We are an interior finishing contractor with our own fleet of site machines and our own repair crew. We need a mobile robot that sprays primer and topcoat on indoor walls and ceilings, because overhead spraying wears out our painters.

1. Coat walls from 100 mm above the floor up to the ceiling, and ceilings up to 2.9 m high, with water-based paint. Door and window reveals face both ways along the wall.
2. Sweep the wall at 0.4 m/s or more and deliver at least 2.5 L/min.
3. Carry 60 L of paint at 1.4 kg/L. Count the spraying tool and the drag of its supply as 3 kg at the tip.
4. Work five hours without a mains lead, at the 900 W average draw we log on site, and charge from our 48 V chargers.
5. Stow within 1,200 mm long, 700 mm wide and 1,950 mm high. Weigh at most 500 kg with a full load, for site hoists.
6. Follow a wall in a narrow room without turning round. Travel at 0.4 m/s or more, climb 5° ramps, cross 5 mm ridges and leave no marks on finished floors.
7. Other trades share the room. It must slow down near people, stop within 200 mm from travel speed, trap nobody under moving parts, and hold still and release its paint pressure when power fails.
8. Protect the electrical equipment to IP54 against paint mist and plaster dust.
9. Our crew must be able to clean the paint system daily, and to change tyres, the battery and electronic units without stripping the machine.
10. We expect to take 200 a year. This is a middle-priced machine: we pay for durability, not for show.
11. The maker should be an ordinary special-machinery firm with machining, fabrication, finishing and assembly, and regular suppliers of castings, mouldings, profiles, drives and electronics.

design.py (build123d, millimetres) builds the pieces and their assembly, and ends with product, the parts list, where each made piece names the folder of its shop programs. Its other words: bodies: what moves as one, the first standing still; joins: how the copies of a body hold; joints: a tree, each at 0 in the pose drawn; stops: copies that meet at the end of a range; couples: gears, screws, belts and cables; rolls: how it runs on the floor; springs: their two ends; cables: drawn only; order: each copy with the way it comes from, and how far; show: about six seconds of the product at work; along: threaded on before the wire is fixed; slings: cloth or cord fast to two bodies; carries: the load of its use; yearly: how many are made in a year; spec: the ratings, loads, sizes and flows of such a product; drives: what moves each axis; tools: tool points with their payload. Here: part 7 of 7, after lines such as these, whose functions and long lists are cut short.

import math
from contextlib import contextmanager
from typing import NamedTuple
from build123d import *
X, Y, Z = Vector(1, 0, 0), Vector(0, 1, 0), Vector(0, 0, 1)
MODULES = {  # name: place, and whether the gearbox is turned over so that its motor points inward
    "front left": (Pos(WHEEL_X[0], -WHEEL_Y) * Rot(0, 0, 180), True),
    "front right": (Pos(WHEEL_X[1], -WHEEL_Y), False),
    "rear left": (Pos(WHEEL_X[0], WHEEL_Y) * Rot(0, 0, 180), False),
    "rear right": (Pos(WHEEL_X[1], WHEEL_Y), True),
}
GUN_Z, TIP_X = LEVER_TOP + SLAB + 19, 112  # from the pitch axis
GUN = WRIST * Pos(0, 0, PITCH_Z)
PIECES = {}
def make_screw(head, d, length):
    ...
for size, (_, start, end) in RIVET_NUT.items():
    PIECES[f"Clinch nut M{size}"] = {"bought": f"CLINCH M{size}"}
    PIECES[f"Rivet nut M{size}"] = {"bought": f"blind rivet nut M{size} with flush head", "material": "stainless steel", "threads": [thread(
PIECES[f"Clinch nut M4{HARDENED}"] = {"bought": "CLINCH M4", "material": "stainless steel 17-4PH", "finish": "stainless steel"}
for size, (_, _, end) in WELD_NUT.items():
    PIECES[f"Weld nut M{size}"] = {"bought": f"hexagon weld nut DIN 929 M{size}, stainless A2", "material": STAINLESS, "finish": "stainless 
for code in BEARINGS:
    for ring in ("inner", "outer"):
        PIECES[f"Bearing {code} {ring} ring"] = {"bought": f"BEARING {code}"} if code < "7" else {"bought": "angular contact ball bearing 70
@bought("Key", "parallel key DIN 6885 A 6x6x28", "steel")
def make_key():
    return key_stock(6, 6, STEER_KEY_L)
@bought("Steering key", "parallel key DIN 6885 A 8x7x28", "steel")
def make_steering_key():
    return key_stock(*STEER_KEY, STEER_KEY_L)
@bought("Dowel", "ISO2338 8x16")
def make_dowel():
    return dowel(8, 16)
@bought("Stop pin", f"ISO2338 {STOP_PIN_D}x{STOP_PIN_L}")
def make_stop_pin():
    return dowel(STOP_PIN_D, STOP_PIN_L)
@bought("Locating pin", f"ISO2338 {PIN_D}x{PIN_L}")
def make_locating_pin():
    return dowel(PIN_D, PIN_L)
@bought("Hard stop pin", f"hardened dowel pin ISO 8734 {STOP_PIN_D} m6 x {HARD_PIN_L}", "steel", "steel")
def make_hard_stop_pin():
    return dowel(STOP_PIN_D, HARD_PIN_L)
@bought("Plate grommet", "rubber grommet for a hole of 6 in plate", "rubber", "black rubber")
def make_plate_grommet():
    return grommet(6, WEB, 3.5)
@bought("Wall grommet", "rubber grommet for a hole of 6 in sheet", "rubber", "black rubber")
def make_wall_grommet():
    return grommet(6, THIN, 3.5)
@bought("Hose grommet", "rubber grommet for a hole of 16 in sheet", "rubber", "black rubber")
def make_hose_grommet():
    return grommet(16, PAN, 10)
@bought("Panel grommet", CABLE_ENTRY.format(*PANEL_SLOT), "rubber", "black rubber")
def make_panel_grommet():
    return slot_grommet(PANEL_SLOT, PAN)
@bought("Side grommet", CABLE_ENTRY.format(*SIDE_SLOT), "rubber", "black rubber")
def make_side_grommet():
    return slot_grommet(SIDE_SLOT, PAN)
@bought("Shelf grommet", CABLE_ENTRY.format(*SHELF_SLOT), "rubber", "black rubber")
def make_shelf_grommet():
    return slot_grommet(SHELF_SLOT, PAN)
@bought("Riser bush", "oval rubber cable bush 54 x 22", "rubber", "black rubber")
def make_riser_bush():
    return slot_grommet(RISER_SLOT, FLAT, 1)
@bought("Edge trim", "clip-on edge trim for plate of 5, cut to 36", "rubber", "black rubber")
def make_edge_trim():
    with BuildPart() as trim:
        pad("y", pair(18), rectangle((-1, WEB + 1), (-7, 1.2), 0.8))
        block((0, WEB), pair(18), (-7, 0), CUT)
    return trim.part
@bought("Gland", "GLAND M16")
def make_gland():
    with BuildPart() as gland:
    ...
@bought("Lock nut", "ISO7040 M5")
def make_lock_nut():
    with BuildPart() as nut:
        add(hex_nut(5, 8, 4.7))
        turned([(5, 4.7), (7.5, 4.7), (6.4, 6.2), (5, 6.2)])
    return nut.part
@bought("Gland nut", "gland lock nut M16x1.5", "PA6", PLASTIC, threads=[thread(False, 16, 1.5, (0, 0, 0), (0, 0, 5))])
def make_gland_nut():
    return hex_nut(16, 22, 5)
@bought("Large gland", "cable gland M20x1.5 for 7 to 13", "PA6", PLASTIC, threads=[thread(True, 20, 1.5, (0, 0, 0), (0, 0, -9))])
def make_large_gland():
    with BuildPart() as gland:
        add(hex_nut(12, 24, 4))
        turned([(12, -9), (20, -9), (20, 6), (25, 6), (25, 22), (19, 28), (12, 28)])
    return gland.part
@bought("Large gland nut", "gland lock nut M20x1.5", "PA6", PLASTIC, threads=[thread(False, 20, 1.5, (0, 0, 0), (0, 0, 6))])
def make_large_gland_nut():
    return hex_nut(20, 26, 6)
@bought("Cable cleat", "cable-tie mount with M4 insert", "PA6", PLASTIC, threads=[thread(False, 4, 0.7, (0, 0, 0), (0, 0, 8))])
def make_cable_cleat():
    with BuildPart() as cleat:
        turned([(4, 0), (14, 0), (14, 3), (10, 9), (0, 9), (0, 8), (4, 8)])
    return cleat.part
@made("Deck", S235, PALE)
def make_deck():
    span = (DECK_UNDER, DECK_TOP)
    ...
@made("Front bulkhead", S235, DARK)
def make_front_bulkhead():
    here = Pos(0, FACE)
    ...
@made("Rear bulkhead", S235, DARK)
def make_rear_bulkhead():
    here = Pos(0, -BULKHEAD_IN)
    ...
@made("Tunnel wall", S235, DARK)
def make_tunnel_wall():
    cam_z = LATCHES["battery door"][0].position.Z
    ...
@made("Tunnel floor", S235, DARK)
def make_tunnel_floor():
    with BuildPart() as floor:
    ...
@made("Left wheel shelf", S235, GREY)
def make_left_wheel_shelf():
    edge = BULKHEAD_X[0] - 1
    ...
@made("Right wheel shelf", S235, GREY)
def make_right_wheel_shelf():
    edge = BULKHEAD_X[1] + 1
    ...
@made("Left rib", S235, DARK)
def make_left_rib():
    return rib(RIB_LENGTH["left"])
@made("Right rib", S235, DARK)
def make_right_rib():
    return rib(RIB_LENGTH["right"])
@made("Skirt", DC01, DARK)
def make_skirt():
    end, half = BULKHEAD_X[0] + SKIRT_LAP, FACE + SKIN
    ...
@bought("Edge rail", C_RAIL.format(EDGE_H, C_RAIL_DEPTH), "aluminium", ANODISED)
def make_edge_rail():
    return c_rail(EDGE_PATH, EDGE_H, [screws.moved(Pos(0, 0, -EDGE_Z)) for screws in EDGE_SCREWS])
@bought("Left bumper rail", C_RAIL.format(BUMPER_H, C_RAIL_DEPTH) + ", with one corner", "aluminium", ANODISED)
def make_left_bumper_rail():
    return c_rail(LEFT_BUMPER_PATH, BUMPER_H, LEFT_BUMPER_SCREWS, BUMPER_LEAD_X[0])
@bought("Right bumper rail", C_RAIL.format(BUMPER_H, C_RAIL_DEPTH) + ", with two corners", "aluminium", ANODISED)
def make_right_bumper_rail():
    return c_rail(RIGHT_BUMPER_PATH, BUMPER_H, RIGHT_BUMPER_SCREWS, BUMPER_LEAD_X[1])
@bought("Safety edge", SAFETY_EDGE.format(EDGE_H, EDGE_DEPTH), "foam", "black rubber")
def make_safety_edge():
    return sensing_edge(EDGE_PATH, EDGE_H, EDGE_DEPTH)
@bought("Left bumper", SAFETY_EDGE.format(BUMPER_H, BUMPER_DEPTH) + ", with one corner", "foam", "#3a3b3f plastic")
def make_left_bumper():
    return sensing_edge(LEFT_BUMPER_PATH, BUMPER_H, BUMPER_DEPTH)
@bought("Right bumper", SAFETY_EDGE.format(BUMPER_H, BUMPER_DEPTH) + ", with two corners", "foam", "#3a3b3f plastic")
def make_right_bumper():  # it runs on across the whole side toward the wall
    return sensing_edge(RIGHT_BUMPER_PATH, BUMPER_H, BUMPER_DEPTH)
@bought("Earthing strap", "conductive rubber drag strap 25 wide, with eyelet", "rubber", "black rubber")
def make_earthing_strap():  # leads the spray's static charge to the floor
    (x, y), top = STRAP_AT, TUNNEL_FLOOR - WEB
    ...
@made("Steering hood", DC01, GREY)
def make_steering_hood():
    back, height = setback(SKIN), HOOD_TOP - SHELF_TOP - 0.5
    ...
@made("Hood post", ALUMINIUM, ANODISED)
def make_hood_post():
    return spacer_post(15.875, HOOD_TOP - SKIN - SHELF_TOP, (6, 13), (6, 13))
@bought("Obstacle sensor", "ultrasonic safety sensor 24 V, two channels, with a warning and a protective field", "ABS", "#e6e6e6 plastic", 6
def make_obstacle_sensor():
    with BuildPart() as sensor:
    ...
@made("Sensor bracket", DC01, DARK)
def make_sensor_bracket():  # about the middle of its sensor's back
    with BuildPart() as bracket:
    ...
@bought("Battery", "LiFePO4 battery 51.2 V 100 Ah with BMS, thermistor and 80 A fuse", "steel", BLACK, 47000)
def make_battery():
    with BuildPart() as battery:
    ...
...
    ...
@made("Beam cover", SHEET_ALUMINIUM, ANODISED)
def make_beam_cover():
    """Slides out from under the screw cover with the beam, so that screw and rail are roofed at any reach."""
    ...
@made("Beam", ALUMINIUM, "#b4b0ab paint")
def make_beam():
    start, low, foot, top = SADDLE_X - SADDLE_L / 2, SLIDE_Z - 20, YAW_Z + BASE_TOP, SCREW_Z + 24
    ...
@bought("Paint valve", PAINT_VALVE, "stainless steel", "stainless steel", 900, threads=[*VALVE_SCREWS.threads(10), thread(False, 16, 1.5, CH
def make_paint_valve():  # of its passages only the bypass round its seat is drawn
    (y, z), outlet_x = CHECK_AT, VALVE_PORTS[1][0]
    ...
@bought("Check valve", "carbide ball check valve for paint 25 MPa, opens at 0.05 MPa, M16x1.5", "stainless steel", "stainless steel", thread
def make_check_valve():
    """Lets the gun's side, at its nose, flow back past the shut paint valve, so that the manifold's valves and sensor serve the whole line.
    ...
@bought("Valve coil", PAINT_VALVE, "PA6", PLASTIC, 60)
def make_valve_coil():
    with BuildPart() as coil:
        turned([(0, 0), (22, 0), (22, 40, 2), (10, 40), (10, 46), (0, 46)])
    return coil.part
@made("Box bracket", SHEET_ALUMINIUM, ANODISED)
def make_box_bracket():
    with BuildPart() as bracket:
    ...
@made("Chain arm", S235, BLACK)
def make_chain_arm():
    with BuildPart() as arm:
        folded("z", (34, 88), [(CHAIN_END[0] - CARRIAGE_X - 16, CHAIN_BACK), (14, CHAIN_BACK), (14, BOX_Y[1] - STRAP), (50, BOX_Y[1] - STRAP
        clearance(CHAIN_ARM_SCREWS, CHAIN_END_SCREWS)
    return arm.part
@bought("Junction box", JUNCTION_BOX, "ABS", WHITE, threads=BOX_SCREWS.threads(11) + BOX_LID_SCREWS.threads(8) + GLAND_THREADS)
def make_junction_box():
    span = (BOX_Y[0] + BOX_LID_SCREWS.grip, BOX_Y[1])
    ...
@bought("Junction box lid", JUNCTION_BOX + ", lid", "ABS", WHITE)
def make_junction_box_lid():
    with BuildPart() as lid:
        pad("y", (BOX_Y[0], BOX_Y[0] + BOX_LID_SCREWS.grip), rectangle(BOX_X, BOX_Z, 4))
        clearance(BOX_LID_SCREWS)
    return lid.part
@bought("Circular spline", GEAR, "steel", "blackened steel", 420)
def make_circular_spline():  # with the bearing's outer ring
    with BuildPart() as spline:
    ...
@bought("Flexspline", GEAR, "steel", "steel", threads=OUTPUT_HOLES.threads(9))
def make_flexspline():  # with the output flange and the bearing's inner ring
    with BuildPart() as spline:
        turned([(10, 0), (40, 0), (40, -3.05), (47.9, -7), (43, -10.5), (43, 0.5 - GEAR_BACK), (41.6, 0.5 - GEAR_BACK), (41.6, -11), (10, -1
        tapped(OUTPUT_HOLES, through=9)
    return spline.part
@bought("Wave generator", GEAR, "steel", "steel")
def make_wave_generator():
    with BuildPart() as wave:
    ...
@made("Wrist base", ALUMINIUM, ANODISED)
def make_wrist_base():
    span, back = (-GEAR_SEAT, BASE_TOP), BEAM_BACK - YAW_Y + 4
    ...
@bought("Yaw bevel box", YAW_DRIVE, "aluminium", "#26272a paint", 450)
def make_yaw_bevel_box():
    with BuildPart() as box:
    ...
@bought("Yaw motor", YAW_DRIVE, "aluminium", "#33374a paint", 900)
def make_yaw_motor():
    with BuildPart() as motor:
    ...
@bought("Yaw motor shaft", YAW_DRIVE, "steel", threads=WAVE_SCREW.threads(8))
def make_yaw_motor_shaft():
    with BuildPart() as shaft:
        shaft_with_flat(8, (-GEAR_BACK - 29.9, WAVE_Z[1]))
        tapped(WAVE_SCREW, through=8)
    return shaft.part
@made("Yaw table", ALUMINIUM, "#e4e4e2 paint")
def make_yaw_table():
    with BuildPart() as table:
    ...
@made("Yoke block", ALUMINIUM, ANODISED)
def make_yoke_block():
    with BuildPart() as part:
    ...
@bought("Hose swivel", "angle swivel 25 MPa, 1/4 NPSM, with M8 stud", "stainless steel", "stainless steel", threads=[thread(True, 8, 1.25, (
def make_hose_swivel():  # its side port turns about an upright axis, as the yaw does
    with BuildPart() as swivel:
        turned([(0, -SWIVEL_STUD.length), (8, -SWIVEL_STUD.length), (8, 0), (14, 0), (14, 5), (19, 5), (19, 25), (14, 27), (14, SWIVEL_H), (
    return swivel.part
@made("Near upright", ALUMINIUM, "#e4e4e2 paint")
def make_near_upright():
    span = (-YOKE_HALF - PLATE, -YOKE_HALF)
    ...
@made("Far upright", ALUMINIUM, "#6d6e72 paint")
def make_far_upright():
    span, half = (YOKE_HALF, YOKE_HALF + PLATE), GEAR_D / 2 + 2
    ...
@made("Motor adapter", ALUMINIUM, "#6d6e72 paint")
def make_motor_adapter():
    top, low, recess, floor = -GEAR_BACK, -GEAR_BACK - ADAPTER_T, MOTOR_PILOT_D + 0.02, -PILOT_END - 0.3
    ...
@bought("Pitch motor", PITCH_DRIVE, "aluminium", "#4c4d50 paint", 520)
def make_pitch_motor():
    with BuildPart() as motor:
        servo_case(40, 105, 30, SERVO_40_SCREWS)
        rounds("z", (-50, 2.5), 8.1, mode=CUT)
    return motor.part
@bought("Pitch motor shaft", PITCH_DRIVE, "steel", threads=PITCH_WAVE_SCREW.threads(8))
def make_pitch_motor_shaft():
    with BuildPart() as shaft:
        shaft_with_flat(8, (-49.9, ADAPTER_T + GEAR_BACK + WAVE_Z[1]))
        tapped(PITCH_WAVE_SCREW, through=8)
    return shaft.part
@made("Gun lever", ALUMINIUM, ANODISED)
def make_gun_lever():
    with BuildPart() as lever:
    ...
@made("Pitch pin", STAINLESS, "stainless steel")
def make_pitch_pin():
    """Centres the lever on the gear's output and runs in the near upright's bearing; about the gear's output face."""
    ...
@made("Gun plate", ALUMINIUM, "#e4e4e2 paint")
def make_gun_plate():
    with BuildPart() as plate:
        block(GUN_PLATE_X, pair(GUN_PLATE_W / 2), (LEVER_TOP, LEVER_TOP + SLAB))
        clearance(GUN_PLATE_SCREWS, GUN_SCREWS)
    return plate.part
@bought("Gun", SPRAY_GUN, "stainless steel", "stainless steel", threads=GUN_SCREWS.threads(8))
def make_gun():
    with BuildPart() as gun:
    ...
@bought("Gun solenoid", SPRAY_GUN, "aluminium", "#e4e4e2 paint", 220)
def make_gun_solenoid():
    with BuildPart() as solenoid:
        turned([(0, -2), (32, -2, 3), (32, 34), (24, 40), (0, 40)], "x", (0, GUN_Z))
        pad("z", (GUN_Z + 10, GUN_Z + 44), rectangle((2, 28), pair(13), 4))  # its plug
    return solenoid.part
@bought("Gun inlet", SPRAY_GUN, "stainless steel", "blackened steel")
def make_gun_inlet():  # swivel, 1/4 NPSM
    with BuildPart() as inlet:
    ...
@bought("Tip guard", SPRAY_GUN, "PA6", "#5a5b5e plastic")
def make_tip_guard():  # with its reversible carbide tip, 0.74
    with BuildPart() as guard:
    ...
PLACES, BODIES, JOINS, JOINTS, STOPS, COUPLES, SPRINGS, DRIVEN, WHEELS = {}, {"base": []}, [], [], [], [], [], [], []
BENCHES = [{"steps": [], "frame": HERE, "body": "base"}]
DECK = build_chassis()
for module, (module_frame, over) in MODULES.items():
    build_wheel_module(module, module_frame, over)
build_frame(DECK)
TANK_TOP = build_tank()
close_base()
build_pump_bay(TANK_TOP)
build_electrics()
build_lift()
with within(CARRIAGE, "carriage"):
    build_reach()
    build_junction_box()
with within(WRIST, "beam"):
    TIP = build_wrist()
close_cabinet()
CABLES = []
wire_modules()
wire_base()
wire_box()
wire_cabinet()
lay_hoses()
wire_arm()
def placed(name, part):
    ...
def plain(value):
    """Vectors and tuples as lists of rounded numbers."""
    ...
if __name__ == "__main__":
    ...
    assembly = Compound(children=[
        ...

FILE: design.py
        *placed("Antenna nut", make_antenna_nut()),  # Antenna nut
        *placed("Shell", make_shell()),  # Shell
        *placed("Button pocket", make_button_pocket()),  # Button pocket
        *placed("Stop button", make_stop_button()),  # Stop button
        *placed("Stop contacts", make_stop_contacts()),  # Stop contacts
        *placed("Reset button", make_reset_button()),  # Reset button
        *placed("Switch contacts", make_switch_contacts()),  # Switch contacts
        *placed("Release key", make_release_key()),  # Release key
        *placed("Apron", make_apron()),  # Apron
        *placed("Conduit stay", make_conduit_stay()),  # Conduit stay
        *placed("Cable chain", make_cable_chain()),  # Cable chain
        *placed("Conduit", make_conduit()),  # Conduit
        *placed("Front door", make_front_door()),  # Front door
        *placed("Door gasket", make_door_gasket()),  # Door gasket
        *placed("Latch body", make_latch_body()),  # Latch body
        *placed("Latch handle", make_latch_handle()),  # Latch handle
        *placed("Ramped cam", make_ramped_cam()),  # Ramped cam
        *placed("Hinge leaf", make_hinge_leaf()),  # Hinge leaf
        *placed("Hinge wing", make_hinge_wing()),  # Hinge wing
        *placed("Rear door", make_rear_door()),  # Rear door
        *placed("Door filter", make_door_filter()),  # Door filter
        *placed("Latch cam", make_latch_cam()),  # Latch cam
        *placed("Top door", make_top_door()),  # Top door
        *placed("Cranked cam", make_cranked_cam()),  # Cranked cam
        *placed("Battery door", make_battery_door()),  # Battery door
        *placed("Short latch body", make_short_latch_body()),  # Short latch body
        *placed("Short latch handle", make_short_latch_handle()),  # Short latch handle
        *placed("Tank lid", make_tank_lid()),  # Tank lid
        *placed("Lid seal", make_lid_seal()),  # Lid seal
        *placed("Lid knob", make_lid_knob()),  # Lid knob
        *placed("Button screw M3x6", make_screw("Button", 3, 6)),  # Button screw M3x6
        *placed("Button screw M4x6, thread lock", make_screw("Button", 4, 6)),  # Button screw M4x6, thread lock
        *placed("Button screw M4x8", make_screw("Button", 4, 8)),  # Button screw M4x8
        *placed("Button screw M4x8, thread lock", make_screw("Button", 4, 8)),  # Button screw M4x8, thread lock
        *placed("Button screw M4x10", make_screw("Button", 4, 10)),  # Button screw M4x10
        *placed("Button screw M4x10, nylon patch", make_screw("Button", 4, 10)),  # Button screw M4x10, nylon patch
        *placed("Button screw M4x10, stainless, thread lock", make_screw("Button", 4, 10)),  # Button screw M4x10, stainless, thread lock
        *placed("Button screw M4x10, thread lock", make_screw("Button", 4, 10)),  # Button screw M4x10, thread lock
        *placed("Button screw M4x12", make_screw("Button", 4, 12)),  # Button screw M4x12
        *placed("Button screw M4x12, thread lock", make_screw("Button", 4, 12)),  # Button screw M4x12, thread lock
        *placed("Button screw M4x16", make_screw("Button", 4, 16)),  # Button screw M4x16
        *placed("Button screw M4x20, thread lock", make_screw("Button", 4, 20)),  # Button screw M4x20, thread lock
        *placed("Button screw M5x8, thread lock", make_screw("Button", 5, 8)),  # Button screw M5x8, thread lock
        *placed("Button screw M5x10, thread lock", make_screw("Button", 5, 10)),  # Button screw M5x10, thread lock
        *placed("Button screw M5x12, thread lock", make_screw("Button", 5, 12)),  # Button screw M5x12, thread lock
        *placed("Button screw M5x16, thread lock", make_screw("Button", 5, 16)),  # Button screw M5x16, thread lock
        *placed("Button screw M6x12, thread lock", make_screw("Button", 6, 12)),  # Button screw M6x12, thread lock
        *placed("Button screw M6x20, thread lock", make_screw("Button", 6, 20)),  # Button screw M6x20, thread lock
        *placed("Button screw M6x25, thread lock", make_screw("Button", 6, 25)),  # Button screw M6x25, thread lock
        *placed("Button screw M8x20, thread lock", make_screw("Button", 8, 20)),  # Button screw M8x20, thread lock
        *placed("Button screw M8x25, thread lock", make_screw("Button", 8, 25)),  # Button screw M8x25, thread lock
        *placed("Button screw M8x35, thread lock", make_screw("Button", 8, 35)),  # Button screw M8x35, thread lock
        *placed("Cap screw M3x8, thread lock", make_screw("Cap", 3, 8)),  # Cap screw M3x8, thread lock
        *placed("Cap screw M3x12, thread lock", make_screw("Cap", 3, 12)),  # Cap screw M3x12, thread lock
        *placed("Cap screw M4x12, thread lock", make_screw("Cap", 4, 12)),  # Cap screw M4x12, thread lock
        *placed("Cap screw M4x20, thread lock", make_screw("Cap", 4, 20)),  # Cap screw M4x20, thread lock
        *placed("Cap screw M4x30, thread lock", make_screw("Cap", 4, 30)),  # Cap screw M4x30, thread lock
        *placed("Cap screw M4x35, thread lock", make_screw("Cap", 4, 35)),  # Cap screw M4x35, thread lock
        *placed("Cap screw M4x40, thread lock", make_screw("Cap", 4, 40)),  # Cap screw M4x40, thread lock
        *placed("Cap screw M5x12, thread lock", make_screw("Cap", 5, 12)),  # Cap screw M5x12, thread lock
        *placed("Cap screw M5x16, thread lock", make_screw("Cap", 5, 16)),  # Cap screw M5x16, thread lock
        *placed("Cap screw M5x20, thread lock", make_screw("Cap", 5, 20)),  # Cap screw M5x20, thread lock
        *placed("Cap screw M5x25, thread lock", make_screw("Cap", 5, 25)),  # Cap screw M5x25, thread lock
        *placed("Cap screw M5x30, thread lock", make_screw("Cap", 5, 30)),  # Cap screw M5x30, thread lock
        *placed("Cap screw M5x50, thread lock", make_screw("Cap", 5, 50)),  # Cap screw M5x50, thread lock
        *placed("Cap screw M5x60, thread lock", make_screw("Cap", 5, 60)),  # Cap screw M5x60, thread lock
        *placed("Cap screw M6x12, thread lock", make_screw("Cap", 6, 12)),  # Cap screw M6x12, thread lock
        *placed("Cap screw M6x16, thread lock", make_screw("Cap", 6, 16)),  # Cap screw M6x16, thread lock
        *placed("Cap screw M6x20, thread lock", make_screw("Cap", 6, 20)),  # Cap screw M6x20, thread lock
        *placed("Cap screw M6x25, thread lock", make_screw("Cap", 6, 25)),  # Cap screw M6x25, thread lock
        *placed("Cap screw M6x65, thread lock", make_screw("Cap", 6, 65)),  # Cap screw M6x65, thread lock
        *placed("Cap screw M6x100, thread lock", make_screw("Cap", 6, 100)),  # Cap screw M6x100, thread lock
        *placed("Cap screw M8x16, thread lock", make_screw("Cap", 8, 16)),  # Cap screw M8x16, thread lock
        *placed("Cap screw M8x25, thread lock", make_screw("Cap", 8, 25)),  # Cap screw M8x25, thread lock
        *placed("Cap screw M10x16, thread lock", make_screw("Cap", 10, 16)),  # Cap screw M10x16, thread lock
        *placed("Countersunk screw M3x10", make_screw("Countersunk", 3, 10)),  # Countersunk screw M3x10
        *placed("Countersunk screw M4x12, thread lock", make_screw("Countersunk", 4, 12)),  # Countersunk screw M4x12, thread lock
        *placed("Countersunk screw M5x12, thread lock", make_screw("Countersunk", 5, 12)),  # Countersunk screw M5x12, thread lock
        *placed("Countersunk screw M5x20, thread lock", make_screw("Countersunk", 5, 20)),  # Countersunk screw M5x20, thread lock
        *placed("Countersunk screw M6x20, thread lock", make_screw("Countersunk", 6, 20)),  # Countersunk screw M6x20, thread lock
        *placed("Set screw M4x6, thread lock", make_screw("Set", 4, 6)),  # Set screw M4x6, thread lock
        *placed("Set screw M5x6, stainless, thread lock", make_screw("Set", 5, 6)),  # Set screw M5x6, stainless, thread lock
    ])

product = plain({
    "name": "Wall and ceiling spraying robot",
    "yearly": 200,

    "pieces": PIECES,
    "bodies": BODIES,
    "joins": JOINS,
    "joints": JOINTS,
    "stops": STOPS,
    "couples": COUPLES,
    "springs": SPRINGS,
    "slings": [["Cable chain-1", "base", "carriage"]],
    "carries": [{"on": ["Tank bottom-1"], "newtons": 850}],  # 60 litres of paint
    "drives": DRIVEN,
    "tools": [{"on": TIP, "at": (GUN * Pos(TIP_X, 0, GUN_Z)).position, "payload_kg": 3}],
    "rolls": {"along": Y, "wheels": WHEELS},
    # Supply rails
    #   48 V: battery 51.2 V 100 Ah, 80 A -> isolator -> fuse holder (80 A) -> contactor -> distributor, with a fuse for each of the eight drives; the return goes from its minus bar to the battery.
    #     Charging, 50 A: charge socket -> charge relay (60 A fuse) -> isolator -> battery. The charger's pilot closes the relay, so the socket is dead without it, and it opens the stop circuit.
    #   24 V: converter, 10 A, from the distributor's direct way -> computer and through it the motion controller; both fans; the drives' logic; safety relay and through its contacts the rest.
    # Motors; each has one hybrid cable with its encoder and brake cores, and its drive switches the brake
    #   hub and steering motor of each module (6 A, 15 A peak): dual drives 1, 2, 5 and 6, through the tunnel's notches and the risers; the hub's cable ends on each side of its slip ring.
    #   reach (6 A): dual drive 3, through conduit and chain. Yaw (6 A) and pitch (3 A): dual drive 4, through conduit, chain and junction box.
    #   pump (35 A, 60 A peak): power drive 1. Lift (20 A, 60 A peak): power drive 2, through the lower rear gland and a hanging loop.
    # Output board (5 A fuse), fed through the safety relay's instant contacts and switched by the motion controller: lamp, stirrer (1.5 A), paint valve (0.6 A), gun (0.4 A).
    # Inputs of the motion controller: level, pressure and tilt sensors, home switch, and from the safety relay its state and the obstacle sensors' warning field.
    #   Scanner, antenna and camera go to the computer, the camera through the upper rear gland; the ceiling sensor plugs into the camera.
    # Stop circuit, in two channels to the safety relay: both stop buttons, safety edge, three bumpers, eight toe strips (through the hubs' plugs and slip rings), switching mat, the six obstacle sensors' protective field, charge pilot.
    #   At once the output board and the dump valve lose their supply: gun and paint valve shut, the stirrer stops and the pressure goes back to the tank, the arm's through the check valve. The drives brake at 1 m/s2.
    #   After 0.6 s the delayed contacts open the contactor, safe torque off and the brakes. The reset button starts it again; while the release key is held, the robot creeps off what it has touched, or is pushed.
    # Travel: obstacle sensors look along +x, -x, +y and -y, and those that face the way it drives count. From 0.5 m/s it needs 175 to stop, with 0.1 s to react; the warning fields reach 300 past the edges,
    #     and along +x 300 past the gun. In a warning field it creeps at 0.05 m/s and stops in 3, within the travel of the edges, which line all four sides.
    #   The hubs' brakes hold 920 N, more than the 800 N that the drives are rated for: 12 degrees with a full tank. Past 6 degrees the tilt sensor lets it drive only downhill.
    # Lift: while the flag covers the home switch, from 124 above the switching mat, the mast goes down at 50 mm/s at most. It then stops in 3 and the carriage in 6, of the 10 that the mat gives after switching.
    #   The gun's lowest 240 are sprayed on up strokes only.
    # Paint: tank -> strainer -> pump -> manifold (filter and sensor; relief, dump and drain valves to the return) -> paint valve (with a check valve back past it) -> swivel -> gun; it is bonded to the frame, and that through the strap to the floor.
    "cables": CABLES,
    "order": BENCHES[0]["steps"],
    "show": [
        {"move": {"reach": 150, "pitch": -25, "lift": -560, "stirrer": 360, "pump": 8}, "seconds": 2},
        {"move": {"roll": 350, "pitch": 0, "stirrer": 540, "pump": -8}, "seconds": 1},
        {"move": {"lift": 380, "stirrer": 900, "pump": 8}, "seconds": 2.5},
        {"move": {"pitch": 85, "yaw": -60, "reach": 40, "stirrer": 1080, "pump": -8}, "seconds": 1},
        {"move": {"yaw": 60, **{f"{name} steering": 90 for name in MODULES}}, "seconds": 1.5},
    ],
    # ip: the drives and switchgear are in a gasketed box with filter fans, the output board is in its case, and the other electrics are bought sealed
    "spec": {"grams": 354000, "volts": 48, "watts": 900, "run_hours": 5, "ip": 54},
})
